Hand-over after the visit: liquid cold plate

The customer builds power converters. Their air-cooled heat sinks have run out of capacity, so they want a plate that carries the power modules and cools them. They need 500 a year.

**Fixed by their drawing**
- Mounting face 480 x 425 mm, with its notches, strap slot and every M3, M4 and clearance hole. No hole may move.
- Frame rails run under the two long edges. The M4 screw rows are 27 mm in from those edges, 371 mm apart.
- Four 10 mm compression fittings to EN 1254-2 on one short edge: two feeds, two returns. Each takes 15 mm of round tube.

**Duty**
- Modules weigh 20 kg together and lose 2 kW. Their two banks are not always loaded equally.
- Water with up to 50% glycol, 4 L/min in each circuit, 6 bar. Every plate must pass 8 bar air and 9 bar water.
- With plain water, the face stays within 20 K of the incoming coolant, and each circuit drops 30 kPa at most.
- Plate temperature -25 to 100 °C.
- With the modules on, the face is flat within 0.05 mm per 100 mm, Ra 1.6.
- A leak over live electronics would destroy the converter.

**Room and handling**
- 12 kg at most, dry and without modules.
- Nothing of ours higher than 25 mm above the rails, or more than 50 mm out from the connection edge, fittings excluded.
- Connections at least 40 mm apart, for spanners.
- Fitters pull on whatever sticks out: allow 150 N at the tip of a connection and 200 N on anything else that can be grabbed. It must not kink or leak.

**Price:** about €450 ex works.

We have milling, sheet metal, turning, tube bending, brazing, welding, bonding and pressure testing in house, and regular suppliers for castings, extrusions, plating and anodising.

# The design

Positions are from the plate's near left corner: x runs 480 mm towards the connection edge, y runs 425 mm across.

**What the brief comes down to**

1. **Heat and flow.** With the heat shared equally, each circuit takes 1 kW. At 4 L/min the water warms by 1,000 / (0.067 kg/s x 4,186) = 3.6 K. That leaves about 16 K for everything between face and water.

2. **The hard loads.** These are 9 bar inside the tubes, 150 N on a connection, 200 N on anything graspable, and about 300 N of modules and plate between two rails.

**Getting two circuits between 231 fixed threads**

3. **Tubes in the module face.** Grooves in the underside would still have to dodge the deeper holes: an 8.6 mm groove leaves 9.4 mm of an 18 mm plate, and the M4 holes are drilled 10.5 mm deep. They would also keep the copper away from the modules. In the top face, a module base can sit directly on copper.

4. **Nested circuits.** Two separate serpentines, one for each half, would be simpler to bend. But if one bank made all the heat, one tube would take 2 kW and its water would warm by 7.2 K. So I nest them. From the far side, the outer tube has runs 1, 4, 5 and 8, and the inner tube has runs 2, 3, 6 and 7. Each half then has two runs of both. Feeding the outer tube at its far end and the inner one at its near end gives opposed flow, which evens out the face.

5. **No crossings, one loop outside.** Two 10 mm tubes crossing in the plate take 20 mm of height. Even with only 5 mm of floor, that makes a 25 mm plate of nearly 14 kg, against 12 allowed. The inner tube must therefore go round the outer tube's U-bend. Inside the plate, the M4 hole at x 449, y 232.5 and the M3 hole at x 459, y 179.5 stand in the way of such a turn. So the inner tube leaves the plate, turns in a free loop and goes back in. The loop reaches 40 mm past the edge.

6. **Run positions.** The eight runs lie at y 376, 330, 270, 241.5, 196.5, 170.5, 110.5 and 64.5. My rule is 1.9 mm or more between a thread and a groove's wall. The M4 row at y 250.5 has exactly that beside run 4. The outer U-bend joins runs 45 mm apart, which sets the bend radius at 22.5 mm. I use it for every bend. The connections come out 46 mm from their neighbours.

**Keeping the water in copper**

7. **One jointless length for each circuit.** Each tube is 2.0 m of 10 x 1 mm soft copper, Cu-DHP R220. The only coolant joints are the customer's fittings. The outside of a bend stretches by 5 / 22.5 = 22%, which calls for soft tube.

8. **A D section, flush with the face.** A round tube set flush would touch a module along a line. I press it into a D instead: round below, flat above, 2 mm corners. Skimming takes 0.2 mm off the top and leaves a copper flat 7.7 mm wide over a 0.8 mm wall. At 9 bar that flat, taken as a clamped strip 8 mm wide, sees 0.9 x 8² / 12 / (0.8² / 6) = 45 MPa, against a yield of about 70. A 0.8 mm tube would keep 0.6 mm there and reach 88 MPa.

9. **Round again at the edge.** The flat runs 2 mm past the plate and returns to round over 4 mm. A stub stands out 26 mm, so 20 mm of it is round for a fitting that takes 15. The loop is round too, with 6.5 mm of straight before its first bend.

**Getting heat across the joint**

10. **Epoxy, 0.1 mm thick.** A dry fit is a gamble: 0.02 mm of air would cost 2,000 / 0.072 m² x 0.00002 / 0.026 = 21 K, more than the whole allowance. Brazing heats the plate, softens its temper and bends it, and costs more. I choose an alumina-filled epoxy paste of 1 W/mK, with 0.1 mm glass beads that keep the gap. It costs 2,000 / 0.072 x 0.0001 / 1 = 2.8 K.

11. **Groove.** It is a plain U with a floor radius of 5.1 mm, 8.6 mm deep as finished, with chamfered lips. There is no undercut, so a bent tube drops in from above. The bends hold it in the plane and the epoxy stops it lifting.

**The plate**

12. **Aluminium 6061-T6.** It conducts well and holds threads. A copper plate of this size would weigh about 30 kg.

13. **18 mm thick.** I take the plate as only 9.4 mm thick everywhere, as it is under a groove, spanning 371 mm with 300 N spread over it. It sags 5 x 300 x 371³ / (384 x 69,000 x 33,200) = 0.09 mm. The flatness limit allows 0.19 mm over that span. A 15 mm plate leaves 6.4 mm and sags 0.28 mm on the same sum. A 25 mm plate would add 3.9 kg and break the mass limit.

14. **A guard over the loop.** The loop would be used as a handle. 200 N at its middle would put 72 MPa in the copper at the plate's edge, above its yield of about 70, and a pull near one bend would load one leg harder. So an aluminium cover, open only towards the plate, goes over it. It stands 46 mm out and clears the copper by 1.5 mm above and 3 mm at the sides and front. Its two tongues, 10 x 8 mm and 15 mm long, are bonded into slots in the plate's edge. If one tongue takes all of 200 N at the front, it sees 200 x 46 / 71.6 = 128 MPa, against a yield of about 240. Pressed at its open rim, the 3 mm roof, taken as a strip 43 mm wide, gives way by 200 x 43³ / (3 x 69,000 x 96.8) = 0.8 mm. The guard's sides stay 40 mm from the nearest connections.

**Making 500 a year without dies**

- **Plate:** sawn from rolled stock and milled on a vacuum table. The top is left 0.2 mm oversize and the grooves are cut with end and ball mills, so inside corners are round. A casting or extrusion die would not pay at this number, and curved grooves can't be extruded.
- **Slot and clearance holes:** left blind until the last cuts, so that the vacuum holds.
- **Tubes:** draw-bent from one length. All bends lie in one plane, with straights between them for the clamp except in the U-bend.
- **Face holes:** drilled and tapped after bonding, so no paste enters a thread. M3 is tapped 6 mm deep in 8 mm holes, M4 8 mm in 10.5 mm.
- **Side holes:** five M3 at half height in the near side, drilled in a jig.
- **Guard:** milled from 25 mm plate. The slots for its tongues are cut into the connection edge before the tubes go in.
- **Bought:** rolled plate, copper tube, epoxy. The customer supplies fittings, with support sleeves for soft tube.

**Order of assembly**

1. Deburr and wash the grooved plate. Try both tubes dry and dress them until they drop in.
2. Spread epoxy in the three grooves.
3. Lay in the outer tube, then the inner one, stubs level.
4. Press both level with a flat die. They start 1.3 mm proud. Work the overflow into the seams.
5. Cure flat at room temperature.
6. Cap the stubs and skim 0.2 mm off aluminium, copper and epoxy in one pass, stopping 2 mm past the edge, because stubs and loop stand 1.5 mm above the face. Drill, tap, and open the slot and clearance holes.
7. Deburr, wash, flush, pressure-test and dry.
8. Slide the guard over the loop, with its tongues in the same epoxy, and let it cure.

**Check against the brief**

| Target | Verdict |
|---|---|
| Face, holes, rails, fittings as drawn | missed at a few M4 holes: two are moved by 1.7 mm each to the standard pitch of a solid-state relay, and there is a shift of 0.5 mm to keep a wall beside a groove; otherwise met. Before release, all of them must go back to the drawing's positions, and the runs make way where the wall gets too thin. Run 4 can't, with just 1.9 mm to the threads on both sides; a thinner wall there must still be checked for strength |
| 12 kg | met: 10.2 kg (9.9 kg slab, less 0.9 kg for grooves, slots and holes, plus 1.0 kg copper and 0.2 kg guard), which leaves 1.8 kg for the bracket below |
| 25 mm high, 50 mm out | met: 24 mm high and 46 mm out, both at the guard; the bracket below must keep within both limits |
| Connections 40 mm apart | met: 46 mm |
| 8 bar air, 9 bar water | to be tested, on every plate: 45 MPa is worked out for the flat in its groove, but the 2 mm of flat past the edge has no groove wall behind it |
| Face within 20 K | to be tested: 3.6 K water and 2.8 K epoxy are worked out for equal banks. With all the heat from one bank, about half the bond carries it and the epoxy takes 5.6 K, so that case must be tested too; the water film and the spread through up to 50 mm of aluminium between grooves are not worked out |
| 30 kPa | to be tested: about 10 kPa estimated, at 1.4 m/s in a 46 mm² bore |
| Flatness, Ra 1.6 | to be tested: sag is 0.09 mm with the load spread and 0.14 mm with all of it on the centre line; the skim's accuracy and the bow of copper and aluminium as they warm come on top |
| -25 to 100 °C | to be tested: 80 K above the cure, copper held by aluminium sees about 63 MPa, close to yield, and epoxy cured at room temperature may soften. Before release, the paste's data must show that after this cure it still holds tubes and guard at 100 °C; if not, paste or cure must change |
| 150 N on a connection | to be tested at the stub's tip; missed at the far end of a fitting, see below |
| 200 N on the guard over the loop | to be tested: 128 MPa in a tongue and 0.8 mm at the roof are worked out, see below |
| €450 | not costed, which must be done before release, bracket included; served by stock plate and tube, no dies, and bonding instead of brazing; the guard's milling adds to it |

**Weak spots**

The model doesn't yet have the changes called for before release: it still has the moved M4 holes and the runs laid out around them, and it lacks the bracket for the fittings.

- **Stubs.** At the plate's edge, 150 N x 26 mm puts 80 MPa in the tube's lowest fibre, above soft copper's 70. As a full plastic hinge it needs 56 MPa, so the stub should hold, with little to spare and perhaps a slight set. The same pull more than about 32 mm from the edge could fold it, and a fitting reaches that far, so hoses need their own support. Fittings must be tightened with two spanners. Before release, a bracket on the plate must hold the fittings' bodies and pass a test with 150 N at their far ends and 200 N on itself. Its shape has to be worked out from the fitting that the customer chooses: the body's length and flats, and the room for two spanners.
- **Loop.** The guard will be used as a handle. Before release, it must pass a test with 200 N at its middle and near each bend without touching the copper. Until it is on, nobody may lift the plate by the loop, which could bend.
- **Glycol.** It raises both the film's temperature step and the pressure drop, most of all when cold.
- **Repair.** A damaged tube can't be replaced; the whole plate is scrapped.

design.py (build123d, millimetres) builds the pieces and their assembly, and ends with product, the parts list, where each made piece names the folder of its shop programs. Its other words: bodies: what moves as one, the first standing still; joins: how the copies of a body hold; order: each copy with the way it comes from, and how far; stands: false if it is held, hung or bolted down; mounted: what a wall, door or bench holds; set: formed after fitting; part_of: the larger machine; in_place: wound, tied or threaded where it sits; carries: the load of its use; yearly: how many are made in a year; spec: the ratings, loads, sizes and flows of such a product; tools: tool points with their payload.

FILE: design.py
"""Liquid cold plate: two copper serpentines pressed and bonded into an aluminium plate, and skimmed flush with it."""
from build123d import *


# Plate
LENGTH, WIDTH, THICK = 480, 425, 18
EDGE_BREAK, CORNER_R = 0.5, 1
NOTCH_X, NOTCH_Y, NOTCH_R = 16, 7, 4.5
NEAR_SIDE = [(LENGTH, 0, CORNER_R), (NOTCH_X, 0, CORNER_R), (NOTCH_X, NOTCH_Y, NOTCH_R), (0, NOTCH_Y, CORNER_R)]
OUTLINE = NEAR_SIDE + [(x, WIDTH - y, r) for x, y, r in reversed(NEAR_SIDE)]  # x, y, corner radius
SLOT_LEFT, SLOT_RIGHT, SLOT_NEAR, SLOT_FAR = 10, 23, 218.5, 310
FLARE_X, FLARE_Y = 41, 250
NEAR_R, FLARE_R, FAR_R, RIM_R = 11, 30, 6, 2
SLOT = [
    (SLOT_LEFT, SLOT_NEAR, NEAR_R), (FLARE_X, SLOT_NEAR, NEAR_R), (SLOT_RIGHT, FLARE_Y, FLARE_R),
    (SLOT_RIGHT, SLOT_FAR, FAR_R), (SLOT_LEFT, SLOT_FAR, FAR_R)]
RECESSES = [(275.5, 411.5), (420.5, 411.5)]
RECESS_LENGTH, RECESS_WIDTH = 9, 3
RECESS_DEPTH = 1.5

# Tubes: 10 x 1 to EN 1057, soft R220; the stubs take compression fittings to EN 1254-2 with support sleeves
TUBE_D, BEND_R, STUB = 10, 22.5, 26
LEAD_IN = 0.3  # chamfer for the fitting's ferrule
WALL = 1
CROWN = 3.5  # the finished flat above the tube's axis
CROWN_R = 2  # the pressed corners, one wall thickness inside
SKIM = 0.2  # cut off plate, copper and cured epoxy in one pass
OVERRUN, RUN_OUT = 2, 4  # the flat runs on past the plate's edge, and then back to round
BOND = 0.1  # heat-conducting epoxy on the groove's floor and walls, kept by spacer beads
LIP = 0.1  # what the skim leaves of the chamfer that leads the tube in
GROOVE_R = TUBE_D / 2 + BOND
AXIS_Z, FLAT_X, PORT_X = THICK - CROWN, LENGTH + OVERRUN, LENGTH + STUB
Y1, Y2, Y3, Y4, Y5, Y6, Y7, Y8 = 376, 330, 270, 241.5, 196.5, 170.5, 110.5, 64.5  # runs, far to near
OUTER_X, INNER_X, RETURN_X, LOOP_X = 32.5, 52, 435.5, 515  # turns

# Guard over the free loop: open towards the plate, with two tongues bonded into slots in the edge
GUARD_OUT, GUARD_LOW, GUARD_TOP = 46, 1, 24
GUARD_WALL, GUARD_SIDE = 3, 12  # roof, floor and front; sides
GUARD_GAP = 3  # between the loop and the sides
GUARD_R, GUARD_BREAK, POCKET_R = 2, 1, 6
TONGUE_WIDTH, TONGUE_HEIGHT, TONGUE_LENGTH = 10, 8, 15
TONGUE_ROOM = 1  # for surplus epoxy at the slot's end
LOOP_Y, POCKET_WIDTH = (Y3 + Y6) / 2, Y3 - Y6 + TUBE_D + 2 * GUARD_GAP
TONGUES = [(side * (POCKET_WIDTH + GUARD_SIDE) / 2, 0) for side in (-1, 1)]


def turn(x, y_in, y_out):
    """The two corners that lead from one run into the next."""
    return [(x, y_in, BEND_R), (x, y_out, BEND_R)]


def route(turns, end_x=LENGTH):
    """Corners of a centre line that begins and ends at end_x."""
    return [(end_x, turns[0][1], 0), *turns, (end_x, turns[-1][1], 0)]


OUTER_TURNS = turn(OUTER_X, Y1, Y4) + turn(RETURN_X, Y4, Y5) + turn(OUTER_X, Y5, Y8)
FAR_TURN, LOOP, NEAR_TURN = turn(INNER_X, Y2, Y3), turn(LOOP_X, Y3, Y6), turn(INNER_X, Y6, Y7)
GROOVES = [OUTER_TURNS, FAR_TURN, NEAR_TURN]


def grid(xs, ys):
    return [(x, y) for y in ys for x in xs]


# Hole patterns
# Two banks: two rows of M3 each, and an inner pair at every fifth
BANKS = [(79, 315.5), (144.5, 124)]  # first x, middle y
BANK_COUNT, BANK_PITCH, BANK_ROW, BANK_POST = 20, 16.3, 35, 23.5
POST_STEPS = range(2, BANK_COUNT, 5)
# Two groups of four columns of M4
MODULE_X, MODULE_COUNT, MODULE_PITCH = (116, 322.5), 4, 45
MODULE_Y = (250.5, 295.5, 318, 340.5)
# Clusters: one M3, then three M4 to its right (1) or left (-1)
CLUSTERS = [(104.5, 400, 1), (200, 230.5, -1), (363.5, 230.5, -1), (170, 209, 1), (317.5, 209, 1),
            (265.5, 39, -1), (428.5, 39, -1)]
CLUSTER_STEPS = (17, 29.5, 42)
# Four sets of a counterbored hole between two M3
CLAMP_X, CLAMP_Y, CLAMP_REACH = (73.5, 231, 283, 440.5), 306, 45
# Seat of the standard SSR package across run 7, clear of all other holes
SSR_X, SSR_Y, SSR_PITCH = 125.5, 124, 47.6

M3_HOLES = [
    *[(x + i * BANK_PITCH, y + side * BANK_ROW) for x, y in BANKS for side in (-1, 1) for i in range(BANK_COUNT)],
    *[(x + i * BANK_PITCH, y + side * BANK_POST) for x, y in BANKS for side in (-1, 1) for i in POST_STEPS],
    *[(x, y) for x, y, _ in CLUSTERS],
    *grid(CLAMP_X, (CLAMP_Y - CLAMP_REACH, CLAMP_Y + CLAMP_REACH)),
    *grid((261,), (225, 309.5, 394)), *grid((60, 80.5), (181, 220)), *grid((11.5, 43), (140, 179.5)),
    *grid((394,), (261, 364)), *grid((90,), (82, 183.5)), *grid((459,), (75, 179.5)),
    (73.5, 364), (47, 82), (136, 179.5), (139, 75), (251, 400), (402.5, 208)]
M4_HOLES = [
    *grid([x + i * MODULE_PITCH for x in MODULE_X for i in range(MODULE_COUNT)], MODULE_Y),
    *[(x + way * step, y) for x, y, way in CLUSTERS for step in CLUSTER_STEPS],
    *[(SSR_X, SSR_Y + side * SSR_PITCH / 2) for side in (-1, 1)],
    *grid((65, 239, 275, 449), (232.5, 385.5)), *grid((196, 436.5), (78, 146)), *grid((114.5, 256.5, 408.5), (22,)),
    *grid((15,), (112.5, 157.5, 202.5)), *grid((412.5, 460.5), (119.5,)),
    *grid((140.5,), (42, 182)), *grid((256.5,), (44, 180)),
    (268, 400), (281, 397), (293, 397), (380, 404.5), (229, 320), (381, 315.5), (251, 160), (163, 147.5),
    (247.5, 141), (295, 128.5), (301.5, 127.5), (446, 124.5), (292, 96), (365.5, 91.5), (130.5, 75.5),
    (61.5, 291), (61.5, 341), (370.5, 73.5)]
TAPPED = {3: M3_HOLES, 4: M4_HOLES}
THREADS = {3: (0.5, 6, 8), 4: (0.7, 8, 10.5)}  # ISO 261 coarse: pitch, tapped and drilled depth
SIDE_X, SIDE_Z, SIDE_THREAD = (92, 193, 210, 313, 429), THICK / 2, 3

# Clearance holes to ISO 273
FRAME_INSET = 27
FRAME_HOLES = (grid((FRAME_INSET, 87, 445.5, 461), (FRAME_INSET,))
               + grid((FRAME_INSET, 76, 434.5, 461), (WIDTH - FRAME_INSET,)))
CAP_HOLES = grid((103, 201, 313, 411), (224, 392.5)) + grid((152.5, 362.5), (258, 359.5)) + grid(CLAMP_X, (CLAMP_Y,))
BRACKET_X = 16
SEATED = [  # hole, seat, seat's depth, places
    (4.5, 10, 1, FRAME_HOLES),  # spot faces for ISO 7089 M4 washers
    (4.5, 10, 4.5, grid((BRACKET_X,), (326.5, 393.5))),  # for ISO 4762 M4
    (3.4, 6.5, 3.2, CAP_HOLES)]  # for ISO 4762 M3
PLAIN_D, PLAIN_HOLES = 4.5, grid((BRACKET_X,), (34, 101))


def rounded_line(corners, close=False):
    """Straights and arcs through corners given as (x, y, radius)."""
    radii = [r for _, _, r in (corners if close else corners[1:-1])]
    with BuildLine() as line:
        FilletPolyline([(x, y) for x, y, _ in corners], radius=radii, close=close)
    return line.wire()


def across(x, y, z=0):
    """The plane square to a run."""
    return Plane((x, y, z), x_dir=(0, 1, 0), z_dir=(1, 0, 0))


def u_section(radius, height):
    """A half round under two upright sides."""
    with BuildSketch() as section:
        Circle(radius)
        split(bisect_by=Plane.XZ)
        Rectangle(2 * radius, height, align=(Align.CENTER, Align.MIN))
    return section.sketch


def groove_section():
    """A plain U with chamfered lips."""
    with BuildSketch() as section:
        add(u_section(GROOVE_R, CROWN))
        mouth = GROOVE_R + LIP
        Polygon((mouth, CROWN), (-mouth, CROWN), (0, CROWN - mouth), align=None)
    return section.sketch


def pressed_section(inset):
    """The D that the groove and the flat die give the tube, with the girth of the round one."""
    with BuildSketch() as section:
        add(u_section(TUBE_D / 2 - inset, CROWN + SKIM - inset))
        fillet(section.vertices().group_by(Axis.Y)[-1], CROWN_R - inset)
    return section.sketch


def make_base_plate():
    with BuildPart() as plate:
        with BuildSketch():
            make_face(rounded_line(OUTLINE, close=True).edges())
        extrude(amount=THICK)
        chamfer(plate.edges().filter_by(Plane.XY), EDGE_BREAK)

        # Slot, rounded for a lifting strap or cables
        with BuildSketch():
            make_face(rounded_line(SLOT, close=True).edges())
        extrude(amount=THICK, mode=Mode.SUBTRACT)
        fillet([edge for face in plate.faces().filter_by(Plane.XY) for edge in face.inner_wires()[0].edges()], RIM_R)

        # Grooves
        for turns in GROOVES:
            with BuildSketch(across(LENGTH, turns[0][1], AXIS_Z)):
                add(groove_section())
            sweep(path=Pos(Z=AXIS_Z) * rounded_line(route(turns)), mode=Mode.SUBTRACT)

        # Slots for the guard's tongues
        with BuildSketch(across(LENGTH, LOOP_Y, THICK / 2)), Locations(TONGUES):
            SlotOverall(TONGUE_WIDTH + 2 * BOND, TONGUE_HEIGHT + 2 * BOND)
        extrude(amount=-(TONGUE_LENGTH + TONGUE_ROOM), mode=Mode.SUBTRACT)

        # Oblong recesses at the far edge
        top = Plane.XY.offset(THICK)
        with BuildSketch(top), Locations(RECESSES):
            SlotOverall(RECESS_LENGTH, RECESS_WIDTH)
        extrude(amount=-RECESS_DEPTH, mode=Mode.SUBTRACT)

        # Through holes
        for d, seat_d, seat_depth, places in SEATED:
            with Locations(top), Locations(places):
                CounterBoreHole(d / 2, seat_d / 2, seat_depth)
        with Locations(top), Locations(PLAIN_HOLES):
            Hole(PLAIN_D / 2)

        # Blind tapped holes in the face and in the near side
        for face, d, places in [*[(top, d, places) for d, places in TAPPED.items()],
                                (Plane.XZ, SIDE_THREAD, grid(SIDE_X, (SIDE_Z,)))]:
            pitch, tapped, drilled = THREADS[d]
            with Locations(face), Locations(places):
                CounterBoreHole((d - pitch) / 2, d / 2, tapped, drilled)
    return plate.part


def tube_body(grooves, loop, inset):
    """A tube's outside, or with the wall as inset its bore. The axis lies in z = 0."""
    radius, round_x = TUBE_D / 2 - inset, FLAT_X + RUN_OUT
    exits = [y for turns in grooves for y in (turns[0][1], turns[-1][1])]
    with BuildPart() as body:
        # Pressed lengths
        for turns in grooves:
            with BuildSketch(across(FLAT_X, turns[0][1])):
                add(pressed_section(inset))
            sweep(path=rounded_line(route(turns, FLAT_X)))

        # Run-outs beyond the plate's edge
        for y in exits:
            with BuildSketch(across(FLAT_X, y)):
                add(pressed_section(inset))
            with BuildSketch(across(round_x, y)):
                Circle(radius)
            loft()

        # Stubs and free loop
        with BuildSketch(across(round_x, exits[0]), across(round_x, exits[-1])):
            Circle(radius)
        extrude(amount=PORT_X - round_x)
        if loop:
            with BuildSketch(across(round_x, loop[0][1])):
                Circle(radius)
            sweep(path=rounded_line(route(loop, round_x)))
    return body.part


def port_rims(tube):
    mouths = tube.faces().filter_by(Plane.YZ).filter_by_position(Axis.X, PORT_X - WALL, PORT_X + WALL)
    return [mouth.outer_wire().edge() for mouth in mouths]


def pressed_tube(grooves, loop=None):
    with BuildPart() as tube:
        add(tube_body(grooves, loop, 0))
        add(tube_body(grooves, loop, WALL), mode=Mode.SUBTRACT)
        chamfer(port_rims(tube), LEAD_IN)

        # The crown is skimmed with the plate
        with BuildSketch(Plane.XY.offset(CROWN)):
            Rectangle(FLAT_X, WIDTH, align=Align.MIN)
        extrude(amount=TUBE_D, mode=Mode.SUBTRACT)
    return tube.part


def make_outer_tube():
    return pressed_tube([OUTER_TURNS])


def make_inner_tube():
    return pressed_tube([FAR_TURN, NEAR_TURN], LOOP)


def bond_line(turns):
    """The epoxy between a groove and its tube, level with the face. Its origin is the groove's first mouth."""
    with BuildPart() as bond:
        with BuildSketch(across(0, 0)):
            add(groove_section())
            add(pressed_section(0), mode=Mode.SUBTRACT)
        sweep(path=Pos(-LENGTH, -turns[0][1]) * rounded_line(route(turns)))
    return bond.part


def make_outer_bond_line():
    return bond_line(OUTER_TURNS)


def make_inner_bond_line():
    return bond_line(FAR_TURN)


def make_guard():
    mouth, height = across(LENGTH, LOOP_Y, (GUARD_LOW + GUARD_TOP) / 2), GUARD_TOP - GUARD_LOW
    with BuildPart() as guard:
        with BuildSketch(mouth):
            RectangleRounded(POCKET_WIDTH + 2 * GUARD_SIDE, height, GUARD_R)
        extrude(amount=GUARD_OUT)
        chamfer(guard.faces().sort_by(Axis.X)[-1].edges(), GUARD_BREAK)

        # Pocket for the loop
        with BuildSketch(mouth):
            RectangleRounded(POCKET_WIDTH, height - 2 * GUARD_WALL, POCKET_R)
        extrude(amount=GUARD_OUT - GUARD_WALL, mode=Mode.SUBTRACT)

        # Tongues
        with BuildSketch(across(LENGTH, LOOP_Y, THICK / 2)), Locations(TONGUES):
            SlotOverall(TONGUE_WIDTH, TONGUE_HEIGHT)
        extrude(amount=-TONGUE_LENGTH)
    return guard.part


if __name__ == "__main__":
    assembly = Compound(children=[
        Location((0, 0, 0)) * make_base_plate(),  # Base plate-1
        Location((0, 0, AXIS_Z)) * make_outer_tube(),  # Outer tube-1
        Location((0, 0, AXIS_Z)) * make_inner_tube(),  # Inner tube-1
        Location((LENGTH, Y1, AXIS_Z)) * make_outer_bond_line(),  # Outer bond line-1
        *[Location((LENGTH, y, AXIS_Z)) * make_inner_bond_line() for y in (Y2, Y6)],  # Inner bond line
        Location((0, 0, 0)) * make_guard(),  # Guard-1
    ])

CIRCUITS = {"Outer tube-1": (Y1, Y8), "Inner tube-1": (Y7, Y2)}  # inlet and outlet, in counterflow
BONDS = {"Outer bond line-1": "Outer tube-1", "Inner bond line-1": "Inner tube-1", "Inner bond line-2": "Inner tube-1"}
BAR, LEAK_BAR, PROOF_BAR = 6, 8, 9  # working pressure; air and water test of each plate, before its guard goes on
INSERTION = 15  # of a stub in its fitting

product = {
    "name": "Liquid cold plate with copper tubes",
    "yearly": 500,
    "part_of": "power converter",
    "pieces": {
        "Base plate": {"folder": "base_plate", "material": "aluminium 6061-T6", "finish": "aluminium"},
        # The copper is Cu-DHP (CW024A) R220
        "Outer tube": {"folder": "outer_tube", "material": "copper", "finish": "copper", "set": True},
        "Inner tube": {"folder": "inner_tube", "material": "copper", "finish": "copper", "set": True},
        # The epoxy is a non-slumping two-part paste of 1 W/mK, filled with alumina and 0.1 glass beads
        "Outer bond line": {"folder": "outer_bond_line", "material": "cast epoxy", "finish": "grey plastic"},
        "Inner bond line": {"folder": "inner_bond_line", "material": "cast epoxy", "finish": "grey plastic"},
        "Guard": {"folder": "guard", "material": "aluminium 6061-T6", "finish": "aluminium"},
    },
    "bodies": {"plate": ["Base plate-1", *CIRCUITS, *BONDS, "Guard-1"]},
    # Each tube is glued to the plate by way of its bond lines, and the guard by its tongues
    "joins": [*[[copy, "Base plate-1", "glue"] for copy in (*CIRCUITS, *BONDS, "Guard-1")],
              *[[bond, tube, "glue"] for bond, tube in BONDS.items()]],
    # The tubes are pressed into wet epoxy; once it has cured, the face is skimmed, drilled and tapped; the guard is last
    "order": [{"put": ["Base plate-1"]}, {"put": list(BONDS), "in_place": "poured"},
              *[{"put": [tube], "from": [0, 0, 1], "travel": 30} for tube in CIRCUITS],
              {"put": ["Guard-1"], "from": [1, 0, 0], "travel": 60}],
    "stands": False,
    "mounted": ["Base plate-1"],
    "carries": [{"on": ["Base plate-1"], "newtons": 200}],  # the modules' weight
    "spec": {
        "size": [LENGTH + GUARD_OUT, WIDTH, GUARD_TOP],
        "grams": 10200,
        "watts_lost": 2000,  # the modules lose this heat, and the plate carries it off
        "cooling": "water-glycol, 4 L/min a tube",
        "leak_test_bar": LEAK_BAR,
        "proof_bar": PROOF_BAR,
        "flows": [{"of": "water", "bar": BAR, "in": [PORT_X - 2, inlet, AXIS_Z], "out": [PORT_X - 2, outlet, AXIS_Z], "bore": 6}
                  for inlet, outlet in CIRCUITS.values()],
        "loads": [*[{"in": tube, "bar": BAR} for tube in CIRCUITS],
                  {"on": "Guard-1", "newtons": 200, "way": [0, 0, 1], "at": [LENGTH + GUARD_OUT, LOOP_Y, AXIS_Z]},  # lifted by the guard
                  {"on": "Outer tube-1", "newtons": 150, "way": [0, 0, 1], "at": [PORT_X, Y8, AXIS_Z]}],  # a hand on a stub
        "mates": [["Base plate-1", "sink SSR", [SSR_X, SSR_Y, THICK], [0, 0, 1]],
                  *[[tube, "tube 10", [PORT_X - INSERTION, y, AXIS_Z], [-1, 0, 0]]
                    for tube, ports in CIRCUITS.items() for y in ports]],
        "swap": {"pull": [0, 0, 1], "grip": "Base plate-1", "release": "frame screws and tube fittings", "live": False, "tools": True},
    },
}
